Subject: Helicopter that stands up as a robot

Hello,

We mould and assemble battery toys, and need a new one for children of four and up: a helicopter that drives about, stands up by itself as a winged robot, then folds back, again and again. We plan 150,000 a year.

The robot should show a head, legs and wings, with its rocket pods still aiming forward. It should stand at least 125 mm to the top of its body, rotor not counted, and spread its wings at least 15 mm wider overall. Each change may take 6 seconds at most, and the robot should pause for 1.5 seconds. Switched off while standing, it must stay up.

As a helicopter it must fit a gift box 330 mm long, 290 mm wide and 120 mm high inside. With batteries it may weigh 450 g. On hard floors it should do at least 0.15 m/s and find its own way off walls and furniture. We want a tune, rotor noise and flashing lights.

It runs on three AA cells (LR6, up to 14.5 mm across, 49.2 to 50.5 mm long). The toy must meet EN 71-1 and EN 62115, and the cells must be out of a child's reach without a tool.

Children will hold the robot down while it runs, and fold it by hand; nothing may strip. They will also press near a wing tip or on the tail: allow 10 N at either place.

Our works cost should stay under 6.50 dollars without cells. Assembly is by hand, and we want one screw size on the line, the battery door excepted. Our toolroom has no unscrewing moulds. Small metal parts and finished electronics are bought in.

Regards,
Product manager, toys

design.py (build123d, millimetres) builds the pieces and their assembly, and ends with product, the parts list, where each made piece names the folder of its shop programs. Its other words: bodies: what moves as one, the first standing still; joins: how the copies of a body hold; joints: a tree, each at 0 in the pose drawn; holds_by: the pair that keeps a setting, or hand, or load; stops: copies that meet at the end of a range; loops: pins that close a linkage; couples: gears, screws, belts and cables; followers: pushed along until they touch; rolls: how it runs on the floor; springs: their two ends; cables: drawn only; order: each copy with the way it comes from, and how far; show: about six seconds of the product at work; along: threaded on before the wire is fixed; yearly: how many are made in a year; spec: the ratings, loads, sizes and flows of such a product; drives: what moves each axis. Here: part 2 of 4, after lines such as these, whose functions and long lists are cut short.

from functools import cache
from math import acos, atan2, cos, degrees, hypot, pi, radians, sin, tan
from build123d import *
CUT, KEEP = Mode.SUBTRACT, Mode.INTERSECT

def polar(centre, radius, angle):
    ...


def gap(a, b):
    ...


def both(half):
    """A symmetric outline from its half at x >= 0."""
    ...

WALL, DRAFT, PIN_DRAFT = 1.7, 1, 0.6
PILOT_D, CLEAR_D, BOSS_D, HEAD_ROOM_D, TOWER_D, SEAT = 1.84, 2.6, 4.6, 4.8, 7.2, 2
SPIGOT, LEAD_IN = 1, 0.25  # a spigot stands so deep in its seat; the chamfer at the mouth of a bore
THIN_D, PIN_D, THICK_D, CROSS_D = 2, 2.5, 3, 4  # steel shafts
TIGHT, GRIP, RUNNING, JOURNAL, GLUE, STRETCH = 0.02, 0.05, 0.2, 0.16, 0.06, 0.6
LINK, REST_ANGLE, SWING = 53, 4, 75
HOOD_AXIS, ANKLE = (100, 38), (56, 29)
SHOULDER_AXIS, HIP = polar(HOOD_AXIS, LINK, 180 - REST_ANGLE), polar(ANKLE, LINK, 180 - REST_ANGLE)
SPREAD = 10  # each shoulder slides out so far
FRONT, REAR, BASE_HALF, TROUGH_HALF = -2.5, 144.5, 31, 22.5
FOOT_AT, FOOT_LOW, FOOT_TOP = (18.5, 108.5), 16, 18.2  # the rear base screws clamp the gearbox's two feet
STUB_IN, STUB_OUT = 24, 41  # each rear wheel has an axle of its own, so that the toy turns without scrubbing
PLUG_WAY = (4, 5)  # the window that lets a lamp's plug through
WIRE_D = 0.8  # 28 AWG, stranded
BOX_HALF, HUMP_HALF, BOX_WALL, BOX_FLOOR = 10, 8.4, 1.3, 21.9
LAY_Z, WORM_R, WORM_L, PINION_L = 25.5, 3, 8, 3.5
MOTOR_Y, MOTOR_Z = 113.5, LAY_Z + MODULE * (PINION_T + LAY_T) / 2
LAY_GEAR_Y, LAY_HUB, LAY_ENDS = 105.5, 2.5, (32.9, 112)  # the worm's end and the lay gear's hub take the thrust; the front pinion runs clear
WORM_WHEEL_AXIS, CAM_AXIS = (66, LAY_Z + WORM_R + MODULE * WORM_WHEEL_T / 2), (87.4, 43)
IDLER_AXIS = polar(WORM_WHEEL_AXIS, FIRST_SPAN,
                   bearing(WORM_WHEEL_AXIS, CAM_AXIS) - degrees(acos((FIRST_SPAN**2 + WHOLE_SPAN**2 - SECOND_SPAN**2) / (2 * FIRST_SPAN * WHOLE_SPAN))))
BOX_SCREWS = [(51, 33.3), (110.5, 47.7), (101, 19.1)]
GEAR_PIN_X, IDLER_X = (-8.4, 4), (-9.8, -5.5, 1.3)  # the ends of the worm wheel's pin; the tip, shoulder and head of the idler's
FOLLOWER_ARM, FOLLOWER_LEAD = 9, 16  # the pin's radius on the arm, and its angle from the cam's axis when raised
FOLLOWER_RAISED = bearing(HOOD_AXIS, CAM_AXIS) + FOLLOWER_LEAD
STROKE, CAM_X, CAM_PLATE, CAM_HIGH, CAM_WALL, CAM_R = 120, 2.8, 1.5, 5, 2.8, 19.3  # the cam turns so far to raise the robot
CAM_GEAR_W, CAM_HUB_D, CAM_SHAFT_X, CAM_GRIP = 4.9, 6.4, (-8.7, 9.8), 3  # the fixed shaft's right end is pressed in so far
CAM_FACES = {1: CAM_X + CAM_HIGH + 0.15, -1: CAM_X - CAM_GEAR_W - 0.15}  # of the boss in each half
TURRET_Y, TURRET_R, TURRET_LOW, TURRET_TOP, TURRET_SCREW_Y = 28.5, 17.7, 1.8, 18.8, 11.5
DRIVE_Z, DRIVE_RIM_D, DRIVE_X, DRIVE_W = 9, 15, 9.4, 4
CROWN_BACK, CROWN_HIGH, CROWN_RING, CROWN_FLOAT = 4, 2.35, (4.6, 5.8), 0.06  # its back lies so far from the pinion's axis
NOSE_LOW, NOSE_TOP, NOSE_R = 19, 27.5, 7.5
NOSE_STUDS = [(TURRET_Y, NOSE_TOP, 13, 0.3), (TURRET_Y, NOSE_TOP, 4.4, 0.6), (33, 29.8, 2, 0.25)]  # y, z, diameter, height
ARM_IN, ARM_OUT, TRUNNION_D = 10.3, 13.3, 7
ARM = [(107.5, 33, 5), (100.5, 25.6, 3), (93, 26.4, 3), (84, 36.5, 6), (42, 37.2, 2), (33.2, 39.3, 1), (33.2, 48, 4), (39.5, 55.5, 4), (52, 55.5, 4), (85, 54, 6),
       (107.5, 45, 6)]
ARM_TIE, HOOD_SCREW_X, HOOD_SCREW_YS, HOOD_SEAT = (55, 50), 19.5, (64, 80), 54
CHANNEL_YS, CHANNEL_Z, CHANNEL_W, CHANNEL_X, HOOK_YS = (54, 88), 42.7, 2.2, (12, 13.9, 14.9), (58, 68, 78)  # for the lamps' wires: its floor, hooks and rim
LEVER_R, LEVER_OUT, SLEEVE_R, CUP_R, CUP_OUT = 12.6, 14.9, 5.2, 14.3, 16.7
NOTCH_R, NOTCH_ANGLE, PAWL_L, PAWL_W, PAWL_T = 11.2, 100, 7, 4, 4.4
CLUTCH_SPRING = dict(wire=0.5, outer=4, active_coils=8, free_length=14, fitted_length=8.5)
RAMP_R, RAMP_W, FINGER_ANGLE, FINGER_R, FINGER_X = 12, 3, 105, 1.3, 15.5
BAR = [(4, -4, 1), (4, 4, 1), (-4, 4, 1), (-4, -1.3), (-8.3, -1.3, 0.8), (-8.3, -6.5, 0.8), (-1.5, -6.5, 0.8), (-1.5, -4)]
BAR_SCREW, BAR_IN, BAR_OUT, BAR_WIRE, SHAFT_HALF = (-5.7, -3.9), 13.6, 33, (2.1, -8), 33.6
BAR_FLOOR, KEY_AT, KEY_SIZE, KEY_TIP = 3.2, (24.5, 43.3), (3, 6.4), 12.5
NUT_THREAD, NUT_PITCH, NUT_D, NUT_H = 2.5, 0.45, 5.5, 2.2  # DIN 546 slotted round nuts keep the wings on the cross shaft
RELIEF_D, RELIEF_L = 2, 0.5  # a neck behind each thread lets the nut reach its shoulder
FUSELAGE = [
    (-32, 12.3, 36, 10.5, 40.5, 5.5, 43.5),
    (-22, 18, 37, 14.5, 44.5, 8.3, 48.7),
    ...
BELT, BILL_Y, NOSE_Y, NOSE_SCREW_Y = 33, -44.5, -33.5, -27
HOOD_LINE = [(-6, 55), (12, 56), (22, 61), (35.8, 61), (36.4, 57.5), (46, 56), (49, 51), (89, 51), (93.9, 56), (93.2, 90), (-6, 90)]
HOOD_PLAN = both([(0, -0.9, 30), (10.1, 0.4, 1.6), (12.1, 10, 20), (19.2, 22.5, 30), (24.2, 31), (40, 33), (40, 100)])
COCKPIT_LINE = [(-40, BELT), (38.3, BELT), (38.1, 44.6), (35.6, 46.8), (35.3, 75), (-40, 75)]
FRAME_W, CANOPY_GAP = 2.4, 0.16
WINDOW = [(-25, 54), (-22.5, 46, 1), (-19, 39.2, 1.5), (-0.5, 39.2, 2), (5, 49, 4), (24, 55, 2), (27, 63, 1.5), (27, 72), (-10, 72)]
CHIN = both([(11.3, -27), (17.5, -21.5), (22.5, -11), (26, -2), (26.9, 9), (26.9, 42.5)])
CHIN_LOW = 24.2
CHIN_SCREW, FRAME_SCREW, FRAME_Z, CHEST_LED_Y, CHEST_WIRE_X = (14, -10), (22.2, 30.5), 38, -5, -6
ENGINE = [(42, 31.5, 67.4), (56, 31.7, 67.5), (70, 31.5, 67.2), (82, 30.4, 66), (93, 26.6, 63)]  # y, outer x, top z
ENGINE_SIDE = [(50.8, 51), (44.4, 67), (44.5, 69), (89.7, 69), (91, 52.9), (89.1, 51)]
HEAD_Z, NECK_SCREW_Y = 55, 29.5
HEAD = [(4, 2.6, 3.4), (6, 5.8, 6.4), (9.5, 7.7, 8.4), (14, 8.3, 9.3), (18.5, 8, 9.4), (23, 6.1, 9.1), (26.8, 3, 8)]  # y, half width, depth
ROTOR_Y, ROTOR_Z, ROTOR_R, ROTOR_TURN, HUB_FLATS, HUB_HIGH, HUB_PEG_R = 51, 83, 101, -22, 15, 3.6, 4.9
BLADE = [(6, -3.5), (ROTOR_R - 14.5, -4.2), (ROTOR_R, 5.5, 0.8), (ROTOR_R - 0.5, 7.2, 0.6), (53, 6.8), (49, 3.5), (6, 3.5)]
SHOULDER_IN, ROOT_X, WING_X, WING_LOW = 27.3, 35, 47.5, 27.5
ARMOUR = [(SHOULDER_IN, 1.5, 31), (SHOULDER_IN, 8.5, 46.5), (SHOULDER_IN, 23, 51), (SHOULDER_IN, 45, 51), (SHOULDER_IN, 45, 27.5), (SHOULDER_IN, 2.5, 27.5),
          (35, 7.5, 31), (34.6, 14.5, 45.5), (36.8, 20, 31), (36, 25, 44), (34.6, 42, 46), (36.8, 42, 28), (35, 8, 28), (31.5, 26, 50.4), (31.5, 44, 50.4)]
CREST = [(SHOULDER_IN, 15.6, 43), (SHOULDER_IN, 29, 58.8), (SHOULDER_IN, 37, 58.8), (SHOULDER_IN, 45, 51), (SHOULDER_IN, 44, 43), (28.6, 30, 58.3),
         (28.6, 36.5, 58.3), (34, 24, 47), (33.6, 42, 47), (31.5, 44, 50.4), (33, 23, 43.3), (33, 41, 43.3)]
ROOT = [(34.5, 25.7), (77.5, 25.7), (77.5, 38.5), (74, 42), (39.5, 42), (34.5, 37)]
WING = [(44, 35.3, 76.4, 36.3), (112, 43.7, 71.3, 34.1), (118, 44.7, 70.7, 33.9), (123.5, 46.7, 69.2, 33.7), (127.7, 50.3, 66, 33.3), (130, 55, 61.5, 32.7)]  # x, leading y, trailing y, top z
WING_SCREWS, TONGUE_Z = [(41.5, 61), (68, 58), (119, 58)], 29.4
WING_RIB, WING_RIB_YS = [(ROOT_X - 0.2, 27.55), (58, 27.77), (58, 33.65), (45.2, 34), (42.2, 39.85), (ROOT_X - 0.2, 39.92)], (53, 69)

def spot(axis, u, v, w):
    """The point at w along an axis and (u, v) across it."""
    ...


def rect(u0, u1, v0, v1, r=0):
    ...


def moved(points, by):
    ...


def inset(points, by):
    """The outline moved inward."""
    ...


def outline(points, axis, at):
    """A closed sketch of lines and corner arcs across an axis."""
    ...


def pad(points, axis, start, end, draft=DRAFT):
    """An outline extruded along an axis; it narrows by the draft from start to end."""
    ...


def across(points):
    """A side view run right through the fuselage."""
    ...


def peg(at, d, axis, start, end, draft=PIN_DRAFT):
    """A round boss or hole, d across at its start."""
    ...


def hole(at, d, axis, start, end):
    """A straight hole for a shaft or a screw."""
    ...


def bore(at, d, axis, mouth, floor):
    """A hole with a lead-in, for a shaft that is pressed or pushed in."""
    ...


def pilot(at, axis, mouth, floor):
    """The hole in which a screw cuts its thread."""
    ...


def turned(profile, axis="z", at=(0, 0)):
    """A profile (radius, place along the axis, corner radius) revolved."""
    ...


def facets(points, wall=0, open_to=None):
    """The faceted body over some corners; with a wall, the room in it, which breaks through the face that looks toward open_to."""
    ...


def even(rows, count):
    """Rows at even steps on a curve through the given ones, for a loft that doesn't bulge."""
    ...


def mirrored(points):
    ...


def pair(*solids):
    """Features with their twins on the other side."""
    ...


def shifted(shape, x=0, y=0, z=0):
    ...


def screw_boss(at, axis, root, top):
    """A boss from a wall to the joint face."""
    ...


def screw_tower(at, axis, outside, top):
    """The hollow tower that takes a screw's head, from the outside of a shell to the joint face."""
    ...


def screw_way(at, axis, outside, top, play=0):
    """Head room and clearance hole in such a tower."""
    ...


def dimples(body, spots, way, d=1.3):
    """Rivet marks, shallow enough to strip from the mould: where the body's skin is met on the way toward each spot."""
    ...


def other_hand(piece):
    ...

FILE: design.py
# Steel shafts and pins: diameter, length, and a head's diameter
SHAFTS = {"Lay shaft": (THICK_D, LAY_ENDS[1] - LAY_ENDS[0], 0), "Turret shaft": (THIN_D, 15.4, 0), "Drive axle": (THIN_D, 2 * (DRIVE_X + DRIVE_W), 0),
          "Rear axle": (THIN_D, STUB_OUT - STUB_IN, 3.8),
          "Gear pin": (THIN_D, GEAR_PIN_X[1] - GEAR_PIN_X[0], 0), "Idler pin": (THICK_D, IDLER_X[2] - IDLER_X[0], 4.6),
          "Cam shaft": (THICK_D, CAM_SHAFT_X[1] - CAM_SHAFT_X[0], 0), "Follower pin": (THICK_D, LEVER_OUT - CAM_X - CAM_PLATE - 0.3, 0),
          "Ankle pin": (PIN_D, 60, 0), "Hip pin": (PIN_D, 30, 0),
          "Cross shaft": (CROSS_D, 2 * SHAFT_HALF, 0), "Rotor pin": (THICK_D, 15, 5.4), "Tail pin": (THIN_D, 8, 3.8)}
# Thinner steps (diameter, length) at the tip and at the far end; their shoulders stop what is pressed or screwed on
STEPS = {"Lay shaft": ([(THIN_D, WORM_WHEEL_AXIS[0] - WORM_L / 2 - LAY_ENDS[0]), (PIN_D, WORM_L)], [(THIN_D, LAY_ENDS[1] - LAY_GEAR_Y + LAY_HUB)]),
         "Idler pin": ([(PIN_D, IDLER_X[1] - IDLER_X[0])], []),
         "Cross shaft": ([(NUT_THREAD, NUT_H - RELIEF_L), (RELIEF_D, RELIEF_L)], [(RELIEF_D, RELIEF_L), (NUT_THREAD, NUT_H - RELIEF_L)])}
HARDENED = ["Cross shaft", "Follower pin", "Rotor pin"]  # these take a child's force as cantilevers
END_CHAMFER, PIN_HEAD = 0.3, 1


def shaft_profile(name):
    d, length, head = SHAFTS[name]
    near, far = STEPS.get(name, ([], []))
    side, z = [], 0
    for step_d, long in [*near, (d, length - sum(long for _, long in near + far)), *far]:
        side += [(step_d / 2, z), (step_d / 2, z + long)]
        z += long
    tip, end = side[0][0], side[-1][0]
    top = [(end, length), (head / 2, length), (head / 2, length + PIN_HEAD - END_CHAMFER), (head / 2 - END_CHAMFER, length + PIN_HEAD),
           (0, length + PIN_HEAD)] if head else [(end, length - END_CHAMFER), (end - END_CHAMFER, length), (0, length)]
    return [(0, 0), (tip - END_CHAMFER, 0), (tip, END_CHAMFER), *side[1:-1], *top]


def shaft(name):
    with BuildPart() as rod:
        add(turned(shaft_profile(name)))
    return rod.part


def make_lay_shaft():
    return shaft("Lay shaft")


def make_turret_shaft():
    return shaft("Turret shaft")


def make_drive_axle():
    return shaft("Drive axle")


def make_rear_axle():
    return shaft("Rear axle")


def make_gear_pin():
    return shaft("Gear pin")


def make_idler_pin():
    return shaft("Idler pin")


def make_cam_shaft():
    return shaft("Cam shaft")


def make_follower_pin():
    return shaft("Follower pin")


def make_ankle_pin():
    return shaft("Ankle pin")


def make_hip_pin():
    return shaft("Hip pin")


def make_cross_shaft():
    return shaft("Cross shaft")


def make_rotor_pin():
    return shaft("Rotor pin")


def make_tail_pin():
    return shaft("Tail pin")


BOX = [(20, NOSE_LOW), (43, NOSE_LOW), (46, BOX_FLOOR), (97.2, BOX_FLOOR), (97.2, 15.3, 3), (113.4, 15.3, 2), (113.4, 26.5), (142, 26.5, 2), (142, 44.5, 2),
       (114.5, 44.5), (114.5, 51.4, 3), (107.5, 51.4),
       (101.5, 64.2, 14), (74, 64.2, 14), (65.6, 48), (63.5, 43.8), (52, 39.8, 8), (44.6, 34.6, 6), (44.6, 29.8), (31, 29.8), (31, NOSE_TOP), (20, NOSE_TOP)]
BOX_PLAN = both([(NOSE_R, TURRET_Y - NOSE_R, NOSE_R - 0.1), (NOSE_R, 37), (HUMP_HALF, 40), (HUMP_HALF, 61.5), (BOX_HALF, 63), (BOX_HALF, 150)])


def chevrons(side):
    """Two grooves on the hump, which a core from the front forms."""
    return [pad([(0, z), (side * 3.8, z + 1.9), (side * 3.8, z + 3), (0, z + 1.1)], "y", 5, 54, 0) - pad(inset(BOX, 0.35), "x", 0, side * 11) for z in (31.5, 35.3)]


def gearbox_half(side):
    """The half on that side of the lay shaft, with what the two share: bulkheads, split bearings, a forked foot and the hood's trunnion."""
    wall_x, (foot_x, foot_y), fork = side * (BOX_HALF - BOX_WALL), FOOT_AT, (BOSS_D + 0.15) / 2
    body = pad(BOX, "x", 0, side * 11) & pad(BOX_PLAN, "z", 10, 70, 0)
    with BuildPart() as half:
        add([body, *[shifted(body, z=high) & peg((0, y), d, "z", z - 0.5, z + 1, 3) for y, z, d, high in NOSE_STUDS]])
        add(pad(inset(BOX, BOX_WALL), "x", 0, side * 11) & pad(inset(BOX_PLAN, BOX_WALL), "z", 10, 70, 0), mode=CUT)
        ribs = [rect(38, 39.8, 19.5, 29.3), rect(59.9, 61.7, 22.5, 28), rect(108.5, 110.3, 16, 30), rect(111.7, MOTOR_Y - 0.2, 22, 44.3),
                rect(MOTOR_Y + 25.2, MOTOR_Y + 27.4, 27, 44), rect(25.5, 31.5, 19.5, LAY_Z - CROWN_BACK - CROWN_FLOAT), rect(25.5, 31, 25.9, 27)]
        add([pad(rib, "x", 0, side * 9.5, -PIN_DRAFT) & body for rib in ribs])
        add([peg(ANKLE, 6.4, "x", side * (HUMP_HALF - 1), side * 3, DRAFT), peg(WORM_WHEEL_AXIS, 4.8, "x", wall_x + side * 0.3, 2.7 if side > 0 else -5.6, DRAFT),
             peg(CAM_AXIS, CAM_HUB_D, "x", wall_x + side * 0.3, CAM_FACES[side], DRAFT),
             peg(HOOD_AXIS, TRUNNION_D, "x", side * (BOX_HALF - 0.2), LEVER_OUT + 0.2 if side > 0 else -ARM_OUT - 0.2),
             pad(rect(foot_y - 4.3, foot_y + 4.3, FOOT_LOW - 0.06, FOOT_TOP + 0.06), "x", side * 9.5, side * (foot_x + 3), PIN_DRAFT),
             *[pad(rect(y - 0.7, y + 0.7, 17, 24), "x", side * 9.5, side * 15, PIN_DRAFT)
               & pad([(side * 9, FOOT_TOP - 1), (side * 14.8, FOOT_TOP - 1), (side * 14.8, FOOT_TOP + 0.3), (side * 9, 23.3)], "y", y - 1, y + 1, 0)
               for y in (foot_y - 2.9, foot_y + 2.9)],
             *[screw_tower(at, "x", wall_x + side * 0.3, 0) & body for at in BOX_SCREWS]])
        add([hole((0, LAY_Z), THIN_D + JOURNAL, "y", 37, 112.5), hole((0, TURRET_Y), THIN_D + JOURNAL, "z", 15, 29),
             hole((0, MOTOR_Z), 6.1, "y", 111, MOTOR_Y), hole((0, MOTOR_Z), 10.1, "y", MOTOR_Y + 24, MOTOR_Y + 29),
             pad(rect(MOTOR_Y - 0.09, MOTOR_Y + 25.09, MOTOR_Z - 5.3, MOTOR_Z + 5.3), "x", side * 8, side * 11, 0),
             pad(rect(61.8, 70.5, 21, 23.6), "x", 0, side * 3, 0),
             bore(ANKLE, PIN_D - TIGHT, "x", side * HUMP_HALF, side * 2), peg(HOOD_AXIS, 4, "x", side * 16, side * BOX_HALF),
             *pair(pad([(foot_x - fork, foot_y - fork, 2.2), (foot_x + 4, foot_y - fork - 0.1), (foot_x + 4, foot_y + fork + 0.1), (foot_x - fork, foot_y + fork, 2.2)],
                       "z", FOOT_LOW - 1, FOOT_TOP + 1, 0))], mode=CUT)
        add(chevrons(side), mode=CUT)
    return half.part


def make_left_gearbox():
    ends = [polar(HOOD_AXIS, FOLLOWER_ARM, FOLLOWER_RAISED + SWING * k) for k in (-0.02, 0.5, 1.02)]
    with BuildPart() as half:
        add(gearbox_half(1))
        with BuildSketch(Plane.YZ.offset(BOX_HALF + 0.1)):
            SlotArc(Edge.make_three_point_arc(*ends), THICK_D + 0.6)
        extrude(amount=-2, mode=CUT)
        add([*[way for at in BOX_SCREWS for way in (bore(at, BOSS_D + GLUE, "x", 0, SPIGOT + 0.1), pilot(at, "x", SPIGOT + 0.1, 7))],
             bore(WORM_WHEEL_AXIS, THIN_D + JOURNAL, "x", 2.7, 8), bore(CAM_AXIS, THICK_D + GLUE, "x", CAM_FACES[1], BOX_HALF)], mode=CUT)
    return half.part


def make_right_gearbox():
    """Holds the three fixed shafts; a spigot on each screw tower locates the left half."""
    with BuildPart() as half:
        add([gearbox_half(-1), peg(IDLER_AXIS, 6.4, "x", -9, IDLER_X[1], DRAFT), *[peg(at, BOSS_D, "x", 0, SPIGOT) for at in BOX_SCREWS]])
        add([*[way for at in BOX_SCREWS for way in (*screw_way(at, "x", -BOX_HALF - 1, 0), hole(at, CLEAR_D, "x", 0, SPIGOT))],
             bore(WORM_WHEEL_AXIS, THIN_D - TIGHT, "x", -5.6, GEAR_PIN_X[0]), hole(IDLER_AXIS, PIN_D - TIGHT, "x", IDLER_X[1], -11),
             peg(CAM_AXIS, THICK_D + GLUE + 0.04, "x", CAM_FACES[-1], CAM_SHAFT_X[0] + CAM_GRIP), bore(CAM_AXIS, THICK_D - TIGHT, "x", CAM_FACES[-1], CAM_SHAFT_X[0])],
            mode=CUT)
    return half.part


TURRET_BOX = rect(-8.6, 8.6, -7.8, 7.8, 2)
DRIVE_HUB = DRIVE_X - TURRET_BOX[2][0] - CROWN_FLOAT


def make_turret_disc():
    """Bump-and-go carrier: when the wheels are held, the shaft swings the whole disc round until they can roll again."""
    top = TURRET_LOW + 1.2
    with BuildPart() as disc:
        add(turned([(0, TURRET_LOW), (TURRET_R - 0.1, TURRET_LOW, 1.5), (TURRET_R, 7), (TURRET_R - 1.2, 7), (TURRET_R - 1.3, top, 0.4), (0, top)]))
        add([pad(TURRET_BOX, "z", DRIVE_Z, top - 0.2, -DRAFT),
             *[screw_tower((0, y), "z", top - 0.2, DRIVE_Z) for y in (-TURRET_SCREW_Y + 0.5, TURRET_SCREW_Y - 0.5)]])
        add([pad(inset(TURRET_BOX, WALL), "z", DRIVE_Z, top), hole((0, DRIVE_Z), THIN_D + JOURNAL, "x", -9.2, 9.2),
             *pair(pad(rect(DRIVE_X - 0.4, DRIVE_X + DRIVE_W + 0.5, -7.6, 7.6), "z", 0, top + 0.1, 0)),
             *[way for y in (-TURRET_SCREW_Y + 0.5, TURRET_SCREW_Y - 0.5) for way in screw_way((0, y), "z", TURRET_LOW, DRIVE_Z)]], mode=CUT)
        # a post in each corner locates the cover
        x, y = TURRET_BOX[2][0] - WALL - GLUE / 2, TURRET_BOX[2][1] - WALL - GLUE / 2
        posts = pair(pad(rect(x - 1.6, x, y - 1.6, y, 0.4), "z", DRIVE_Z, DRIVE_Z + SPIGOT + 0.4, 4), pad(rect(x - 1.6, x + 0.6, y - 1.6, y + 0.6), "z", DRIVE_Z, top - 0.2, -DRAFT))
        add([*posts, *[post.mirror(Plane.XZ) for post in posts]])
    return disc.part


def make_turret_cover():
    with BuildPart() as cover:
        add([pad(TURRET_BOX, "z", DRIVE_Z, 16.8), peg((0, 0), 5.4, "z", 16.5, TURRET_TOP),
             *[pad([(-2.4, y * 7), (2.4, y * 7), (2.4, y * (TURRET_SCREW_Y + 1.9), 2.2), (-2.4, y * (TURRET_SCREW_Y + 1.9), 2.2)], "z", DRIVE_Z, 16.4)
               for y in (-1, 1)]])
        add([pad(inset(TURRET_BOX, WALL), "z", DRIVE_Z, 15.5), hole((0, DRIVE_Z), THIN_D + JOURNAL, "x", -9.2, 9.2),
             bore((0, 0), THIN_D + JOURNAL / 2, "z", 15.5, 20),
             *[pilot((0, y), "z", DRIVE_Z, 17) for y in (-TURRET_SCREW_Y + 0.5, TURRET_SCREW_Y - 0.5)]], mode=CUT)
    return cover.part


def make_drive_wheel():
    r = DRIVE_RIM_D / 2
    with BuildPart() as wheel:
        add(turned([(0, -DRIVE_HUB), (2.2, -DRIVE_HUB), (2.25, 0), (r - 0.3, 0), (r, 0.55), (r, DRIVE_W - 0.55), (r - 0.3, DRIVE_W), (r - 1.4, DRIVE_W), (r - 1.5, 1.4),
                    (2.3, 1.4), (2.2, DRIVE_W), (0, DRIVE_W)]))
        add(bore((0, 0), THIN_D - TIGHT, "z", -DRIVE_HUB, 5), mode=CUT)
    return wheel.part


def make_tyre():
    bore = (DRIVE_RIM_D - STRETCH) / 2
    with BuildPart() as tyre:
        add(turned([(bore, 0), (DRIVE_Z, 0, 0.8), (DRIVE_Z, DRIVE_W, 0.8), (bore, DRIVE_W)]))
    return tyre.part


# ---------------------------------------------------------------- links


def ramp():
    """The slope that pushes a shoulder out as the hood swings up."""

    def ring(x, less):
        inner, outer = ([spot("x", *polar(SHOULDER_AXIS, RAMP_R + side * (RAMP_W / 2 - less), FINGER_ANGLE + turn), x)
                         for turn in (5 * less - 7, SWING / 2, SWING + 7 - 5 * less)] for side in (-1, 1))
        return Wire([Edge.make_three_point_arc(*outer), Edge.make_three_point_arc(*inner), *[Edge.make_line(outer[k], inner[k]) for k in (0, 2)]])

    low, high = polar(SHOULDER_AXIS, RAMP_R, FINGER_ANGLE), polar(SHOULDER_AXIS, RAMP_R, FINGER_ANGLE + SWING)
    face = Vector(gap(low, high), (low[0] - high[0]) * SPREAD / gap(low, high), (low[1] - high[1]) * SPREAD / gap(low, high)).normalized()
    wall = Solid.make_loft([ring(ARM_OUT - 0.2, 0), ring(ARM_OUT + SPREAD + 1.25, 0.2)], ruled=True)
    return wall.split(Plane(spot("x", *low, FINGER_X) - face * FINGER_R, z_dir=face), Keep.BOTTOM)


def wire_channel():
    """The room in which the lamps' wires lie, with a window under each hook."""
    (floor, under, rim), low, top = CHANNEL_X, CHANNEL_Z - CHANNEL_W / 2, CHANNEL_Z + CHANNEL_W / 2
    room = pad(rect(CHANNEL_YS[0] - 1, CHANNEL_YS[1], low, top), "x", floor, rim, 0) + [pad(rect(y - 2, y + 2, low, top), "x", ARM_IN, floor, 0) for y in HOOK_YS]
    return room - [pad(rect(y - 1.2, y + 1.2, low + WIRE_D, top), "x", under, rim, 0) for y in HOOK_YS]


@cache
def hood_arm():
    """The rear link, from the gearbox's trunnion to the cross shaft, with two ribbed lugs for the hood and a channel for wires."""
    lug_low, lug_end = HOOD_SEAT - SEAT, HOOD_SCREW_X + 2.6
    with BuildPart() as arm:
        add([pad(ARM, "x", ARM_IN, ARM_OUT), ramp()])
        add(pad([(61, CHANNEL_Z), (87.5, CHANNEL_Z), (87.5, 50.3, 1), (61, 50.3, 1)], "x", ARM_OUT, CHANNEL_X[0], 3), mode=CUT)
        add([pad(rect(*CHANNEL_YS, CHANNEL_Z - CHANNEL_W / 2 - 1.3, CHANNEL_Z + CHANNEL_W / 2 + 1.3), "x", ARM_IN + 1, CHANNEL_X[2]),
             *[pad(rect(y - 4, y + 4, lug_low - 0.14, HOOD_SEAT + 0.06), "x", ARM_OUT - 0.5, lug_end, PIN_DRAFT) for y in HOOD_SCREW_YS],
             *[pad(rect(y + v - 0.65, y + v + 0.65, 46, 53), "x", ARM_IN + 1, lug_end - 1, PIN_DRAFT)
               & pad([(ARM_IN, 47.5), (ARM_OUT, 47.5), (lug_end - 1.5, lug_low + 0.3), (ARM_IN, lug_low + 0.3)], "y", y - 5, y + 5, 0)
               for y in HOOD_SCREW_YS for v in (-3.1, 3.1)]])
        add([bore(HOOD_AXIS, TRUNNION_D + RUNNING, "x", ARM_IN, 15), bore(SHOULDER_AXIS, CROSS_D + RUNNING, "x", ARM_OUT, 9), wire_channel(),
             *[pad([(HOOD_SCREW_X - 1.3, y - 1.3, 1.2), (24, y - 1.4), (24, y + 1.4), (HOOD_SCREW_X - 1.3, y + 1.3, 1.2)], "z", 51, 55, 0) for y in HOOD_SCREW_YS]],
            mode=CUT)
    return arm.part


FOLLOWER_AT = polar(HOOD_AXIS, FOLLOWER_ARM, FOLLOWER_RAISED + SWING)
PAWL_TIP, PAWL_X = polar(HOOD_AXIS, NOTCH_R, 180), (ARM_IN + LEVER_OUT) / 2


def make_left_arm():
    """Its cup and pocket hold the clutch against the gearbox's wall."""
    (y, z), floor, half = HOOD_AXIS, LEVER_OUT + RUNNING, (PAWL_W + RUNNING) / 2
    end = PAWL_TIP[0] - PAWL_L - CLUTCH_SPRING["fitted_length"]
    with BuildPart() as arm:
        add([hood_arm(), screw_boss(ARM_TIE, "x", ARM_IN + 0.3, 0), peg(HOOD_AXIS, 2 * CUP_R, "x", ARM_IN, CUP_OUT),
             pad(rect(end - 1.6, y - LEVER_R, z - half - 1.5, z + half + 1.3), "x", ARM_IN, CUP_OUT, PIN_DRAFT)])
        add([turned([(SLEEVE_R - 0.05, ARM_IN), (SLEEVE_R, floor), (LEVER_R + 0.25, floor), (LEVER_R + 0.3, ARM_IN)], "x", HOOD_AXIS),
             pad(rect(end, y - LEVER_R + 1, z - half, z + half), "x", floor, ARM_IN, -PIN_DRAFT),
             bore(HOOD_AXIS, TRUNNION_D + RUNNING, "x", ARM_IN, CUP_OUT), pilot(ARM_TIE, "x", 0, 9)], mode=CUT)
    return arm.part


def pawl_outline(tip_r):
    """From the point of its nose, outward."""
    nose = PAWL_W / 2 / tan(radians(NOTCH_ANGLE / 2))
    return [(0, 0, tip_r), (nose, -PAWL_W / 2), (PAWL_L, -PAWL_W / 2, 0.3), (PAWL_L, PAWL_W / 2, 0.3), (nose, PAWL_W / 2)]


def make_pawl():
    with BuildPart() as pawl:
        add(pad(pawl_outline(0.6), "z", -PAWL_T / 2, PAWL_T / 2, 0))
        add(pad(rect(2.8, PAWL_L - 1.4, -0.7, 0.7, 0.4), "z", -PAWL_T / 2, PAWL_T / 2 - 1.4, 2), mode=CUT)
    return pawl.part


def make_follower_lever():
    """Carries the cam's follower pin, and turns on the left arm's sleeve when the clutch gives way."""
    (y, z), web = PAWL_TIP, ARM_IN + WALL
    ring = turned([(SLEEVE_R + 1.7, LEVER_OUT), (SLEEVE_R + 1.8, web), (LEVER_R - 1.7, web), (LEVER_R - 1.6, LEVER_OUT)], "x", HOOD_AXIS)
    with BuildPart() as lever:
        add(hole(HOOD_AXIS, 2 * LEVER_R, "x", ARM_IN, LEVER_OUT))
        add(ring - [peg(FOLLOWER_AT, 6.6, "x", web, LEVER_OUT, DRAFT), peg(PAWL_TIP, 4.4, "x", web, LEVER_OUT, DRAFT)], mode=CUT)
        add([bore(HOOD_AXIS, 2 * SLEEVE_R + RUNNING / 2, "x", LEVER_OUT, ARM_IN), bore(FOLLOWER_AT, THICK_D - GRIP, "x", ARM_IN, LEVER_OUT),
             pad([(y - u, z + v, *r) for u, v, *r in pawl_outline(0.3)], "x", ARM_IN, LEVER_OUT, 0)], mode=CUT)
    return lever.part


def make_right_arm():
    with BuildPart() as arm:
        add([hood_arm().mirror(Plane.YZ), screw_tower(ARM_TIE, "x", -ARM_IN - 0.3, 0)])
        add(screw_way(ARM_TIE, "x", -ARM_OUT - 0.1, 0), mode=CUT)
    return arm.part


LEG_BACK = 4
# Rows up a leg: z, inner x, outer x, front y
SHIN = [(-5, 12.2, 17.6, -2.6), (-2, 11.4, 18.4, -4.4), (4, 11, 18.8, -4.8), (13, 10.2, 19.8, -4.8)]
THIGH = [(7.5, 10.4, 19.4, -5), (12, 9, 21, -5.6), (18, 8.7, 21.7, -6.2), (24.5, 8.9, 20.4, -5.8)]
HAUNCH = [(22, 9.4, 18.6, -5), (27, 8.8, 19.3, -7), (34, 8.6, 18.2, -7), (43, 8.6, 16, -5.6)]
PELVIS = mirrored([(10.7, LEG_BACK, 14), (10.5, 0.6, 14.3), (10.7, LEG_BACK, 30), (10.5, -0.1, 29.6)])
WAIST = mirrored([(11, LEG_BACK, 24.9), (10.6, -1.8, 26), (15, LEG_BACK, 48), (15, LEG_BACK, 36), (14.4, -2.6, 47.6), (8, -5.4, 47.5)])


def leg_bores():
    """What the left side core forms."""
    return [hole((0, 0), PIN_D + RUNNING, "x", HUMP_HALF, 40), hole((0, LINK), PIN_D + RUNNING, "x", 12, 40)]


def limb(rows, wall):
    """A part of the left leg, or the room in it, which is open behind."""
    back = LEG_BACK + 2 * wall
    sections = [outline(inset([(x0 - 0.1 * wall, back), (x1 + 0.1 * wall, back), (x1 - 0.45, front, (x1 - x0) / 2.6), (x0 + 0.45, front, (x1 - x0) / 3.4)], wall),
                        "z", z) for z, x0, x1, front in rows]
    return Solid.make_loft(sections) & pad(rect(0, 30, rows[0][0] + wall + 0.1, rows[-1][0] - wall - 0.1), "y", back + 1, -9, 3)

def make_legs():
    """The front link, upright on its ankle axis: shins, thighs, hips and waist, hollow from behind."""
    parts = (SHIN, THIGH, HAUNCH)
    raised = lambda rows, points, high: shifted(limb(rows, 0), y=-high) & pad(points, "y", 0, -10, 2)
    ear = pad([(-3.4, 44), (LEG_BACK, 44), (LEG_BACK, LINK + 3.1), (-3.4, LINK + 3, 3)], "x", 12, 16, 0) & pad(rect(12.5, 14.9, 43, 60), "y", LEG_BACK, -4,
        PIN_DRAFT)
    ankle = pad([(LEG_BACK, -2.9), (LEG_BACK, 2.9), (-2.8, 2.8, 2.6), (-2.8, -2.8, 2.6)], "x", 0, 30, 0) & pad(rect(HUMP_HALF + 0.25, TROUGH_HALF - 0.35, -5, 5),
        "y", LEG_BACK, -4, PIN_DRAFT)
    with BuildPart() as legs:
        add(limb(SHIN, 0))
        add([limb(THIGH, 0), limb(HAUNCH, 0), ankle])
        add([*[raised(SHIN, rect(12.8, 17, z, z + 1.5), 0.6) for z in (-1.6, 1, 3.6)], raised(THIGH, [(13.3, 8.3), (16.5, 8.3), (17.3, 12, 1), (12.5, 12, 1)], 0.6),
             *[peg((x, z), 2, "y", -5, -6.5, 8) for x in (13.4, 16.2) for z in (14, 18.2)],
             *[raised(HAUNCH, [(14.6, z), (18, z + 0.8), (18, z + 1.7), (14.6, z + 0.9)], 0.5) for z in (25, 26.8, 28.6)]])
        mirror(about=Plane.YZ)
        add([facets(PELVIS), facets(WAIST), *pair(shifted(facets(WAIST), y=-0.6) & pad([(1, 27.2), (2.8, 26.4), (7.4, 30.4), (5.6, 31.6)], "y", 0, -9, 2)),
             pad(rect(-8, 8, 14.6, 17.6), "y", 1, 0, 10), peg((0, 21.5), 6.4, "y", 0.8, -0.3, 10), pad(both([(7.6, 18.4), (7, 23.4, 4), (0, 26.6, 8)]), "y", 0.8, 0.1, 10)])
        for rows in parts:
            add(pair(limb(rows, WALL)), mode=CUT)
        add([facets(PELVIS, WALL, (0, 1, 0)), facets(WAIST, WALL, (0, 1, 0)), *pair(peg((14.9, 10.2), 2.6, "y", -8, -5.4, 10)),
             pad(rect(-12.4, 12.4, 44, 50), "y", LEG_BACK + 1, -2, 2), pad(rect(-11, 11, 26.75, 34), "y", LEG_BACK + 1, -0.05, 2)], mode=CUT)
        add(pair(ear))
        add([*pair(*leg_bores()), *dimples(limb(HAUNCH, 0), [(10.2 + 1.1 * k, -7, 30.4 + 0.25 * k) for k in range(6)], (0, 1, 0), 0.8)], mode=CUT)
    return legs.part


# ---------------------------------------------------------------- cockpit


PIN_WAY = [(HIP[0] - 1.5, BELT), (HIP[0] - 1.4, HIP[1] - 1.5, 1), (HIP[0] + 1.4, HIP[1] - 1.5, 1), (HIP[0] + 1.5, BELT), (HIP[0] + 1.3, HIP[1] + 1.5, 1),
           (HIP[0] - 1.3, HIP[1] + 1.5, 1)]  # lets the hip pin in


@cache
def fuselage(wall=0):
    """The skin that nose, canopy frame and hood share, or the room so far inside it."""
    rows = []
    for y, half, side, cheek_x, cheek_z, roof_x, roof_z in even(FUSELAGE, 22):
        foot = half + (BELT - 26) * tan(radians(1.5))
        section = both([(foot, 26), (half - (side - BELT) * tan(radians(1.5)), side, 4), (cheek_x, cheek_z, 5), (roof_x, roof_z, 3.4),
                        (0, roof_z + roof_x / 14, 5 * roof_x)])
        rows.append(outline(inset(section, wall * (1.12 - (y + 32) / 1000)), "y", y))
    return Solid.make_loft(rows)


def hood_room(margin):
    """The part of the skin that is the hood, and a margin round it."""
    return pad(inset(HOOD_PLAN, -margin), "z", 50, 88) & across(inset(HOOD_LINE, -margin))


KEY = moved(rect(-KEY_SIZE[0] / 2, KEY_SIZE[0] / 2, -KEY_SIZE[1] / 2, KEY_SIZE[1] / 2, 0.5), KEY_AT)


def key_way():
    """What the left side core forms: the slot in which the shoulder's key slides."""
    return [pad(inset(KEY, -0.03), "x", 24, 45, 0)]


def make_cockpit():
    """Nose and canopy frame, down to the belt line; a raised bead runs round the hood."""
    bead = pad(inset(HOOD_PLAN, -FRAME_W - 0.35), "z", 50, 80)
    bill = both([(11.2, BILL_Y, 10.6), (12.3, -30)])
    with BuildPart() as cockpit:
        add(fuselage() & across(COCKPIT_LINE))
        add(pad(bill, "z", BELT, 42, 3) & pad(inset(bill, -1.2), "z", BELT, 42, 24) & across([(-46, BELT), (-29, BELT), (-29, 40.2), (NOSE_Y, 39.8), (-46, 37)]))
        add(shifted(fuselage(), z=0.8) & bead & across([(-6, 54), (24, 58), (29.5, 62.5), (29.5, 72), (-6, 72)]))
        add([fuselage(WALL) & across([(-28.6, 20), (60, 20), (60, 90), (-26.6, 90)]),
             pad(both([(9.4, BILL_Y + 2, 8.8), (10.45, -26.2)]), "z", BELT, 38, 14) & across([(-46, BELT), (-26, BELT), (-26, 38), (-46, 35)])], mode=CUT)
        add([boss & fuselage(WALL / 2) for boss in (screw_boss((0, NOSE_SCREW_Y), "z", 50, BELT),
                                                    *pair(screw_boss(FRAME_SCREW, "z", 66, FRAME_Z + WALL),
                                                          pad(rect(23, 27, FRAME_SCREW[1] - 1.4, FRAME_SCREW[1] + 1.4), "z", 66, FRAME_Z + WALL, PIN_DRAFT)))])
        add(across(WINDOW) - pad(inset(HOOD_PLAN, -FRAME_W - 0.3), "z", 50, 80), mode=CUT)
        add(hood_room(0.3), mode=CUT)
        add(pad(both([(9.8, -33), (4.8, -29.4)]), "z", 39, 48, -8) & across([(-34, 40), (NOSE_Y + 1.5, 40.1), (-28, 44.6), (-28, 49), (-34, 49)]), mode=CUT)
        add([pilot((0, NOSE_SCREW_Y), "z", BELT, 41), *pair(pilot(FRAME_SCREW, "z", FRAME_Z + WALL, 48), *key_way()), across(PIN_WAY),
             *dimples(fuselage(), [(20.4, -17, 36.2)], (-1, 0, 0))], mode=CUT)
    return cockpit.part


def make_canopy():
    """Glazing with raised lines round the windscreen, cemented behind the frame by its flange."""
    glass = fuselage(WALL + CANOPY_GAP)
    lines = [pad(both(half), "z", 44, 60, 0.3) - pad(inset(both([(half[0][0], 0), *half[1:]]), 0.9), "z", 44, 60, -0.3)
             for half in ([(10.6, -4.2), (9.6, -14.5), (5.6, -20.4)], [(7.6, -4.2), (7.2, -11.5), (3.6, -16.2)])]
    with BuildPart() as canopy:
        add(glass & across(inset([p[:2] for p in WINDOW], -1.2)))
        add(shifted(glass, z=0.3) & Compound([*lines, *[pad(rect(-3.4, 3.4, y, y + 0.8), "z", 44, 60, 0.3) for y in (-10, -12.6)]]))
        add(fuselage(WALL + 1.4), mode=CUT)
        add(pad(inset(HOOD_PLAN, -1), "z", 50, 80), mode=CUT)
    return canopy.part


def make_chin():
    """The cockpit's underside with the turret, its sensor ball and two ribbed gun blocks; open behind for the legs."""
    turret_y, side_low = -35.5, CHIN_LOW + 2.6
    keel = lambda wall: across([(-50, CHIN_LOW + wall), (-19 - wall / 2, CHIN_LOW + wall), (-17 - wall / 2, side_low + wall), (33, side_low + wall),
                                (37.5, 28.8 + wall), (44, 28.8 + wall), (44, 36), (-50, 36)])
    with BuildPart() as chin:
        add([pad(CHIN, "z", BELT, CHIN_LOW - 1, 3), peg((0, turret_y), 14.5, "z", BELT, CHIN_LOW + 1, 4),
             pad(rect(-8.5, 8.5, -35, -26), "z", BELT, CHIN_LOW + 0.3, 3),
             pad(both([(11.2, BILL_Y, 10.6), (12.5, -26)]), "z", BELT, BELT - 1.5, 25),
             *pair(pad(rect(7, 11.2, -33, -26), "z", BELT - 0.5, 26.5, 3),
                   pad([(15.3, -21.3), (17.6, -23), (19.3, -20.5), (17, -18.8)], "z", BELT, CHIN_LOW + 0.5, 1)),
             pad(rect(-3.6, 3.6, -43.1, -41), "z", BELT - 0.5, 26, 4), turned([(0, 26.6), (2.1, 26.6, 2), (2.3, BELT - 0.5), (0, BELT - 0.5)], "z", (0, -41.8)),
             *pair(pad(rect(8.4, 9.6, -33.7, -32), "z", BELT - 0.5, 27.5, 2), *[pad(rect(10, 11.7, y, y + 1.2), "z", BELT - 0.5, 27.5, 2) for y in (-32, -29.4)])])
        add(keel(0), mode=KEEP)
        add([pad(inset(CHIN, WALL), "z", BELT, CHIN_LOW, 3) & keel(WALL), peg((0, turret_y), 11.2, "z", BELT, CHIN_LOW + 1 + WALL, 4),
             pad(rect(-6.8, 6.8, -35, -24), "z", BELT, CHIN_LOW + 1 + WALL, 3),
             pad(both([(18, -5.5), (24.75, 4), (24.75, 44)]), "z", CHIN_LOW - 1, BELT + 0.1, -3)], mode=CUT)
        add([screw_tower((0, NOSE_SCREW_Y), "z", CHIN_LOW + 1, BELT), *pair(screw_tower(CHIN_SCREW, "z", side_low + 1, BELT - 1))])
        add([*screw_way((0, NOSE_SCREW_Y), "z", CHIN_LOW, BELT), *pair(*screw_way(CHIN_SCREW, "z", CHIN_LOW, BELT - 1)), across(PIN_WAY),
             *dimples(chin.part, [(24.3, -5.8, 29.7), (13.6, -24.6, 29.7)], (-0.7, 0.7, 0))], mode=CUT)
    return chin.part


def frame_bores():
    """What the left side core forms."""
    r = (CROSS_D - TIGHT) / 2
    return [turned([(0, 0), (r, 0), (r, BOX_HALF - LEAD_IN), (r + 2 * LEAD_IN, BOX_HALF + LEAD_IN), (r + 2 * LEAD_IN, 45), (0, 45)], "x", SHOULDER_AXIS),
            hole(HIP, PIN_D - TIGHT, "x", 8, 45)]


def make_torso_frame():
    """Carries the hip pin and the cross shaft inside the cockpit, and the chest lamp's wires between two ribs."""
    top = FRAME_Z + WALL
    plate = both([(13, -18.5), (17.5, -11.5), (21.5, -1), (22.5, 26.5), (24.9, 28), (24.9, 32.8), (BOX_HALF, 32.8), (BOX_HALF, 45)])
    lug = pad([(HIP[0] - 4, FRAME_Z + 0.2), (HIP[0] - 3, HIP[1] - 3.1, 2.8), (HIP[0] + 3, HIP[1] - 3.1, 2.8), (HIP[0] + 4, FRAME_Z + 0.2)], "x", 8, 13,
              0) & pad(rect(9, 12.3, -5, 10), "z", FRAME_Z + 0.3, 28)
    y, z = SHOULDER_AXIS
    tube = pad([(y - 3.8, FRAME_Z), (y + 3.8, FRAME_Z, 3.7), (y + 3.65, z + 3.7, 3.5), (y - 3.65, z + 3.7, 3.5)], "x", -BOX_HALF, BOX_HALF, 0)
    with BuildPart() as frame:
        add([pad(plate, "z", FRAME_Z, top, 0), tube, *pair(lug, screw_boss(CHIN_SCREW, "z", FRAME_Z + 0.2, BELT - 1)),
             *pair(pad([(12, top - 0.2), (45, top - 0.2), (45, 43.4), (46.4, 45.2), (32, 45.2)], "x", 7, BOX_HALF, 0)
                   & pad(rect(7.8, BOX_HALF - 0.1, 10, 50), "z", top - 0.2, 46)),
             peg((0, CHEST_LED_Y), 5.6, "z", top - 0.2, top + 1),
             *[pad(rect(x - 0.65, x + 0.65, 4, 36), "z", FRAME_Z + 0.2, FRAME_Z - 1.4) for x in (CHEST_WIRE_X - WIRE_D - 0.7, CHEST_WIRE_X + WIRE_D + 0.7)]])
        add([*pair(*frame_bores(), hole(FRAME_SCREW, CLEAR_D, "z", FRAME_Z, top), pilot(CHIN_SCREW, "z", BELT - 1, top)),
             hole((0, CHEST_LED_Y), 3 + GLUE, "z", FRAME_Z, top + 1)], mode=CUT)
    return frame.part


CHEST_LOW = FRAME_Z + WALL
CHEST = mirrored([(9, -17.5, CHEST_LOW), (16, -8, CHEST_LOW), (17.5, 2.5, CHEST_LOW), (5, -15.5, 46.3), (8.5, -4, 52), (8.5, 2, 52.5), (15, 2, 47),
                  (13.5, -6.5, 45)])
CHEST_SIDE = [(11.5, 0, CHEST_LOW), (20.5, 0, CHEST_LOW), (21, 22, CHEST_LOW), (11.5, 22, CHEST_LOW), (12, 1, 49), (16.5, 4, 50.5), (19.5, 6, 46), (12, 15, 55),
              (16.5, 15, 55), (20, 21, 51), (12, 21, 55.3), (16.5, 21, 55.3)]


def make_chest():
    """The armour seen through the canopy, with a slit over its lamp."""
    body = facets(CHEST)
    with BuildPart() as chest:
        add([body, *pair(facets(CHEST_SIDE))])
        add([shifted(body, z=0.7) & pad(both([(2.5, -15), (6.5, -11), (7.5, -3), (5.5, -3), (4.7, -10), (1.8, -13)]), "z", 44, 56),
             *pair(shifted(body, z=0.8) & pad([(9.5, -9), (12, -7.5), (13.5, -1), (11, -1)], "z", 43, 56))])
        add([facets(CHEST, WALL, (0, 0, -1)), *pair(facets(CHEST_SIDE, WALL, (0, 0, -1))), pad(rect(-1.6, 1.6, CHEST_LED_Y - 5, CHEST_LED_Y + 2), "z", 56, 44)],
            mode=CUT)
    return chest.part


# ---------------------------------------------------------------- hood, head and rotor


def nacelle(wall):
    """The left engine's skin, or the room so far inside it."""
    return Solid.make_loft([outline(inset([(12.3, 44), (outer, 44), (outer - 0.8, top, 3.4), (12.8, top + 0.4)], wall), "y", y) for y, outer, top in ENGINE])


def intake():
    """What the front core forms in the left engine: a mouth with three slats."""
    mouth = [(24.7, 52.5), (30.2, 52.5), (29.8, 65.8, 2), (24.7, 66)]
    return [pad(inset(mouth, -0.6), "y", -15, 53, 0.52) & across([(-20, 50), (52, 50), (45.6, 67), (-20, 67)]),
            *[pad(rect(24.9, 29.4, 52.8 + 3.4 * k, 55.1 + 3.4 * k), "y", 43, 52.6 - 0.3 * k, PIN_DRAFT) for k in range(4)]]


ROTOR_PIN_Z = 2 * HUB_HIGH + 0.3 - SHAFTS["Rotor pin"][1]  # the floor of its hole leaves the rotor 0.3 of float


def make_hood():
    """Roof with both engines and the rotor mast."""
    plateau = [(7, 24), (8.2, 17), (12, 17), (16, 24), (18, 32), (15, 39), (7, 39)]
    intake_wall = pad([(15, 50), (24.3, 50), (24.55, 67.3), (15, 67.3)], "y", 44, 55, 0) & across([(44.2, 50), (56, 50), (56, 68), (44.4, 68)]) & across(HOOD_LINE)
    with BuildPart() as hood:
        add(fuselage())
        add(shifted(fuselage(), z=0.3) & pad(both([(9, 13), (12, 24), (12, 35), (8.5, 45)]), "z", 58, 80, 2))
        add(pair(shifted(fuselage(), z=0.9) & pad(plateau, "z", 58, 80, 2)))
        add(hood_room(0), mode=KEEP)
        add([*pair(nacelle(0) & across(ENGINE_SIDE), intake_wall,
                   facets([(13, 50, 66), (23.5, 52, 66), (23, 74, 66), (13, 76, 66), (14, 55, 70.3), (21.5, 56, 69.3), (21, 72, 69.3), (14, 73, 70.3)]),
                   *[turned([(0, y), (r, y, 0.8), (r, y + length, 0.8), (0, y + length)], "y", (15.5, z))
                     for y, length, r, z in ((77, 5, 3.2, 67), (81.5, 4.5, 2.4, 66.8), (85.5, 3.5, 3, 65.8))]),
             turned([(0, 72.4), (11.2, 72.4), (10.5, 75.6), (8.4, 77), (8, 79, 1), (5.6, 79.3), (5.4, ROTOR_Z - 0.1), (0, ROTOR_Z - 0.1)], "z", (0, ROTOR_Y))])
        add(fuselage(WALL) & across([(-10, 20), (93, 20), (91.5, 90), (-10, 90)]), mode=CUT)
        add(pair(nacelle(WALL) & across([(53.7, 48), (54.2, 69), (88, 69), (89.3, 48)])), mode=CUT)
        add(pair(pad(rect(14, 23, 45.8, 56), "z", 50, 65.2)), mode=CUT)
        add(pad(rect(-11, 11, 91.5, 97), "z", 50, 64.8, 2), mode=CUT)
        add(turned([(3.2, 70), (7.2, 70), (6.6, 77.4), (3.3, 77.4)], "z", (0, ROTOR_Y)), mode=CUT)
        add(pair(*intake()), mode=CUT)
        add([screw_boss((0, NECK_SCREW_Y), "z", 72.4, HEAD_Z + 1.2),
             *pair(*[screw_boss((HOOD_SCREW_X, y), "z", top, HOOD_SEAT) for y, top in zip(HOOD_SCREW_YS, (67, 65.8))])])
        add([pilot((0, NECK_SCREW_Y), "z", HEAD_Z + 1.2, 64), *pair(*[pilot((HOOD_SCREW_X, y), "z", HOOD_SEAT, 61.5) for y in HOOD_SCREW_YS]),
             bore((0, ROTOR_Y), THICK_D - TIGHT, "z", ROTOR_Z - 0.1, ROTOR_Z + ROTOR_PIN_Z)], mode=CUT)
    return hood.part


def skull(way, wall=0, depth=1.0):
    """Half of the head: way -1 is the face, which looks down in the helicopter."""
    rows = []
    for y, half, deep in HEAD[1:-1] if wall else HEAD:
        w, d = half - wall, deep * depth - wall
        points = [(w, -wall), (0.96 * w, 0.35 * d), (0.72 * w, 0.76 * d), (0.3 * w, 0.96 * d), (0, d)]
        points = [Vector(x, y, HEAD_Z + way * z) for x, z in both(points)]
        rows.append(Wire([Edge.make_spline(points), Edge.make_line(points[-1], points[0])]))
    first, last = HEAD[bool(wall)][0], HEAD[-1 - bool(wall)][0]
    return Solid.make_loft(rows) & pad(rect(-12, 12, first + 0.1, last - 0.1), "z", HEAD_Z - 2 * way, HEAD_Z + 12 * way, 2)


def make_face():
    """Helmet with its crest, gem and ear fins, slanted eyes, slatted cheeks and a mouth guard, on a square neck."""
    body = skull(-1)
    raised = lambda points, high: shifted(body, z=-high) & pad(points, "z", HEAD_Z - 1.5, 40, 2)
    with BuildPart() as face:
        add([body, pad(rect(-8.3, 8.3, NECK_SCREW_Y - 4.5, NECK_SCREW_Y + 3.4, 1), "z", HEAD_Z, 49, 4)])
        add(pair(facets([(7, 18, HEAD_Z), (10.3, 16.5, HEAD_Z), (10.3, 11, HEAD_Z), (9, 3, HEAD_Z), (6.6, 3, HEAD_Z), (7.2, 16.5, 49.5), (9.6, 15.5, 49.5),
                         (9.4, 11, 49.5), (8.6, 4, 51.5), (7, 4, 51.5)])))
        add(raised(both([(1, 4.6), (5, 7.5), (5.6, 14.2), (1.1, 18)]), 0.7))
        add([raised(both([(1, 8.6, 0.6), (2.4, 12, 2), (1.3, 16, 1)]), 2), raised(both([(1.5, 21.4), (1, 26.2)]), 1.4)])
        add(raised(both([(0.9, 7.2, 0.6), (3.4, 11.8, 2.4), (1.5, 17.2, 1)]), 1.1))
        add(pair(raised([(2.2, 20.8), (6.6, 19), (5.3, 22.6), (2.2, 25.6)], 0.8)))
        add(pair(*[raised([(2.9, y), (x, y - 0.9), (x - 0.2, y - 0.1), (2.9, y + 0.8)], 1.15) for x, y in ((5.6, 21.1), (5, 22.5), (4.2, 23.8))]))
        add(pair(pad([(1.6, 19.2), (2.6, 17.6), (6.4, 15.2), (5.6, 18.2)], "z", 40, 52, 1) - shifted(body, z=1)), mode=CUT)
        add([skull(-1, WALL + 0.3), *pair(pad(rect(4, 6.7, NECK_SCREW_Y - 3, NECK_SCREW_Y + 1.9, 0.8), "z", HEAD_Z, 50.4, 3)),
             peg((0, NECK_SCREW_Y), HEAD_ROOM_D, "z", HEAD_Z - 1.2, 44, -PIN_DRAFT), hole((0, NECK_SCREW_Y), CLEAR_D, "z", 50, HEAD_Z)], mode=CUT)
    return face.part


def make_head_back():
    """Back of the head, with the collar plate that shows under the chin."""
    y = NECK_SCREW_Y
    with BuildPart() as back:
        add([skull(1, 0, 0.62), pad(rect(-8.3, 8.3, y - 4.5, y + 4), "z", HEAD_Z, HEAD_Z + 1.2, 0),
             pad([(y + 3.6, 47.5), (y + 5.2, 47.5), (y + 5, HEAD_Z + 1.2), (y + 3.45, HEAD_Z + 1.2)], "x", -11, 11, 0)
             & pad(rect(-10.05, 10.05, y, y + 9), "z", 47.5, 60), pad(rect(-10.05, 10.05, y + 4, y + 12.5), "z", 47.5, 49),
             *pair(pad(rect(4.1, 6.6, y - 2.9, y + 1.8, 0.8), "z", HEAD_Z + 0.2, HEAD_Z - 1.5, 3))])
        add([skull(1, WALL, 0.62), hole((0, y), CLEAR_D, "z", 50, 60),
             pad(moved(both([(4, 6.8), (5, 5.5), (8, 5.5), (9, 10), (8, 11)]), (0, y)), "z", 47.5, 47.9, 0)], mode=CUT)
    return back.part


HUB = [polar((0, 0), HUB_FLATS / 2 / cos(pi / 8), 22.5 + 45 * k) for k in range(8)]


def make_rotor_bar():
    """Two blades on an eight-sided hub; two bars are pegged crosswise. The blades are flat, without twist."""
    blade = [pad(BLADE, "z", 0.9, 2.7, 0), pad(rect(6, 40, -2.6, 2.6), "z", 2.6, 3.15, 5), pad(rect(6, 17, -3.8, 3.8), "z", 0.6, 3.3, 0),
             pad(rect(38.4, 42.6, -4.4, 4.4), "z", 0.75, 3, 0), *[pad(rect(r, r + 1.7, -4.7, 4.7, 0.5), "z", 0.5, 3.3, 0) for r in (38, 41.3)],
             *[pad(rect(r, r + 1, -3.7, 6.6), "z", 0.65, 2.95, 0) for r in (61, 83, 85.5)]]
    with BuildPart() as bar:
        add([pad(HUB, "z", 0, HUB_HIGH), *blade, *[solid.rotate(Axis.Z, 180) for solid in blade],
             *pair(hole((HUB_PEG_R, 0), 2, "z", HUB_HIGH - 0.2, HUB_HIGH + 2.2))])
        add([hole((0, 0), THICK_D + RUNNING, "z", 0, 5), *[hole((0, y), 2 + GLUE, "z", 0, HUB_HIGH) for y in (-HUB_PEG_R, HUB_PEG_R)]], mode=CUT)
    return bar.part


def make_rotor_cap():
    """A dome with two sunk sectors in its brim."""
    dome = turned([(0, 3), (10, 3), (10, 4.3), (5.5, 7.6, 6), (0, 7.9)])
    with BuildPart() as cap:
        add([pad(HUB, "z", 3.2, 0), dome])
        add(pair(pad([(6, -4), (10.5, -8), (10.5, 8), (6, 4), (7.2, 0, 7)], "z", 9, 3.95, 2) - shifted(dome, z=-0.4)), mode=CUT)
        add([peg((0, 0), 6.2, "z", 0, 6.2, 2), *[hole(polar((0, 0), HUB_PEG_R, 90 * k), 2 + GLUE, "z", 0, 4.5) for k in range(4)]], mode=CUT)
    return cap.part


# ---------------------------------------------------------------- shoulders and wings

FINGER_AT = polar(SHOULDER_AXIS, RAMP_R, FINGER_ANGLE)
SHOULDER_SCREW, SHOULDER_WIRE = moved([BAR_SCREW, BAR_WIRE], SHOULDER_AXIS)


@cache
def make_left_slider():
    """The bar on which a shoulder stands out; its finger, on a gusseted flange, rides the arm's greased ramp."""
    flange = [*[polar(SHOULDER_AXIS, 3.4, FINGER_ANGLE + side * 40) for side in (1, -1)],
              *[(*polar(SHOULDER_AXIS, RAMP_R + 2.1, FINGER_ANGLE + side * 8), 1.6) for side in (-1, 1)]]
    rib = pad(rect(-1.05, 1.05, 0, 15), "x", FINGER_X, BAR_OUT, PIN_DRAFT)
    gusset = rib & pad([(FINGER_X + 3, 3.5), (FINGER_X + 7.6, 3.5), (FINGER_X + 3, RAMP_R + 1.6)], "y", -2, 2, 0)
    with BuildPart() as slider:
        add([pad(inset(moved(BAR, SHOULDER_AXIS), -0.1), "x", FINGER_X + 1.6, BAR_OUT, PIN_DRAFT), peg(SHOULDER_AXIS, 8, "x", FINGER_X + 1.8, BAR_IN),
             pad(flange, "x", FINGER_X + 1.6, FINGER_X + 3.4, 0), shifted(gusset.rotate(Axis.X, FINGER_ANGLE - 90), 0, *SHOULDER_AXIS),
             turned([(0, FINGER_X - FINGER_R), (FINGER_R, FINGER_X - FINGER_R, FINGER_R - 0.02), (FINGER_R, FINGER_X + 2), (0, FINGER_X + 2)], "x", FINGER_AT)])
        add([peg(SHOULDER_AXIS, NUT_D + 0.06, "x", BAR_IN + BAR_FLOOR, BAR_OUT, -0.5), bore(SHOULDER_AXIS, CROSS_D + 0.12, "x", BAR_IN, BAR_OUT),
             pilot(SHOULDER_SCREW, "x", BAR_OUT, 23)], mode=CUT)
    return slider.part


def make_right_slider():
    return other_hand(make_left_slider())


def tongue_hole():
    """What the shoulder's side core forms."""
    return hole(WING_SCREWS[0], CLEAR_D, "z", 10, TONGUE_Z + 2.3)


@cache
def make_left_shoulder():
    """Armour plate with two meshed vents and a five-knuckle fist. A grooved key in the cockpit's wall keeps it level."""
    armour, bar = facets(ARMOUR), moved(BAR, SHOULDER_AXIS)
    fist = [(SHOULDER_IN, -1, 24.6), (SHOULDER_IN, -1, 29.8), (SHOULDER_IN, 0.8, 31.6), (SHOULDER_IN, 34, 31.6), (SHOULDER_IN, 34, 26.5), (SHOULDER_IN, 18, 24.6),
            (38.2, 5, 24.9), (38.2, 5, 29.6), (37.4, 6.4, 31.3), (37.4, 33.6, 31.3), (38.2, 33.6, 26.8), (38.2, 18, 24.9)]
    vents = [[(1.5 + back + (z - 31) * 0.45, z) for back, z in ((2, low), (5.5, low), (5.5, high), (2, high))] for low, high in ((33.6, 38.8), (39.8, 44.6))]
    with BuildPart() as shoulder:
        add([armour, facets(CREST), facets(fist), pad(rect(33, 45.4, 27, 41), "x", BAR_OUT + 1, SHOULDER_IN, PIN_DRAFT),
             shifted(armour, x=0.8) & pad([(14, 31), (33.6, 31), (33.6, 44), (31, 44), (27, 36.5), (17, 35.5)], "x", 33, 40, 2)])
        add([pad([(1.15 * k - 1.8, low, 0.4), (1.15 * k + 2, low), (1.15 * k + 2, low + 1.8), (1.15 * k - 1.8, low + 1.8, 0.4)], "x", SHOULDER_IN + 0.2 + k / 10,
                 SHOULDER_IN + 1.9 + 2.1 * k, 0) for k in range(5) for low in (25.1, 27.5)])
        add([pad(vent, "x", SHOULDER_IN + 0.5, 42, -PIN_DRAFT) - shifted(armour, x=-1.7) for vent in vents], mode=CUT)
        mesh = [*[pad(rect(3, 15, z, z + 0.55), "x", SHOULDER_IN + 0.5, 38, 0) for low in (33.6, 39.8) for z in (low + 0.9 + 1.35 * k for k in range(3))],
                *[pad([(1.5 + back + (z - 31) * 0.45 + wide, z) for wide, z in ((0, 33), (0.5, 33), (0.5, 45), (0, 45))], "x", SHOULDER_IN + 0.5, 38, 0) for back in (2.85, 4.15)]]
        add([strand & shifted(armour, x=-1.2) for strand in mesh])
        add([facets([(x, y, 24 if z < 29 else z) for x, y, z in ARMOUR], WALL + 0.4, (-1, 0, 0)) & pad(rect(0, 46, 28.7, 60), "x", 27, 37),
             facets(CREST, WALL, (-1, 0, 0)), facets(fist, WALL, (-1, 0, 0)),
             pad(rect(30, 43.6, 28.65, 39), "x", SHOULDER_IN, BAR_OUT),
             pad([(34.3, 20), (80, 20), (80, 42.2), (39.3, 42.2), (34.3, 37.2)], "x", ROOT_X, 45, -DRAFT)], mode=CUT)
        add([pad(ROOT, "x", BAR_OUT, ROOT_X, 0), pad(inset(bar, -1.5), "x", ROOT_X, SHOULDER_IN, PIN_DRAFT),
             pad(rect(*WING_RIB_YS, TONGUE_Z - 0.04, TONGUE_Z + 2.16), "x", ROOT_X - 0.2, WING_X - 1.7, PIN_DRAFT),
             *[pad(rect(y - 1.1, y + 1.1, 20, 45), "x", ROOT_X - 0.2, 60, PIN_DRAFT) & pad(WING_RIB, "y", y - 2, y + 2, 0) for y in WING_RIB_YS],
             pad(KEY, "x", ROOT_X + 1, KEY_TIP, PIN_DRAFT) & facets([*ARMOUR, *[(KEY_TIP - 1, y, z) for y in (20, 30) for z in (38, 48)]], 0.5)])
        add([pad(inset(bar, -0.02), "x", BAR_OUT, SHOULDER_IN - 1, -PIN_DRAFT), hole(SHOULDER_AXIS, NUT_D + 0.5, "x", BAR_OUT, SHAFT_HALF + 0.3),
             hole(SHOULDER_SCREW, CLEAR_D, "x", BAR_OUT, ROOT_X + 1), pad(rect(22, 23.8, 44, 45.2), "x", KEY_TIP, SHOULDER_IN + 1, PIN_DRAFT),
             pad(moved(rect(-PLUG_WAY[0] / 2, PLUG_WAY[0] / 2, -PLUG_WAY[1] / 2, PLUG_WAY[1] / 2, 0.8), SHOULDER_WIRE), "x", BAR_OUT, ROOT_X + 1, 0), tongue_hole()], mode=CUT)
    return shoulder.part


def make_right_shoulder():
    return other_hand(make_left_shoulder())


def aerofoil(wall):
    """The wing from root to tip, or the room inside it."""
    rows = []
    for x, front, back, top in WING[:-1] if wall else WING:
        chord, low = back - front, WING_LOW - 2 * wall
        edge, lean = min(chord / 9, 2.2), 0.03 * (WING_LOW - low)
        section = [(front - lean, low), (back + lean, low), (back - 0.3, top - chord / 80, edge), (front + min(chord / 3, 9), top, 6),
                   (front + 0.3, top - chord / 20, edge)]
        rows.append(outline(inset(section, wall), "x", x - (0.5 if wall and x > 125 else 0)))
    return Solid.make_loft(rows[:2], ruled=True).fuse(Solid.make_loft(rows[1:])) & pad(rect(30, x - 0.05 - (0.5 if wall else 0), 20, 90), "z", WING_LOW - 2 * wall,
        45, 2)
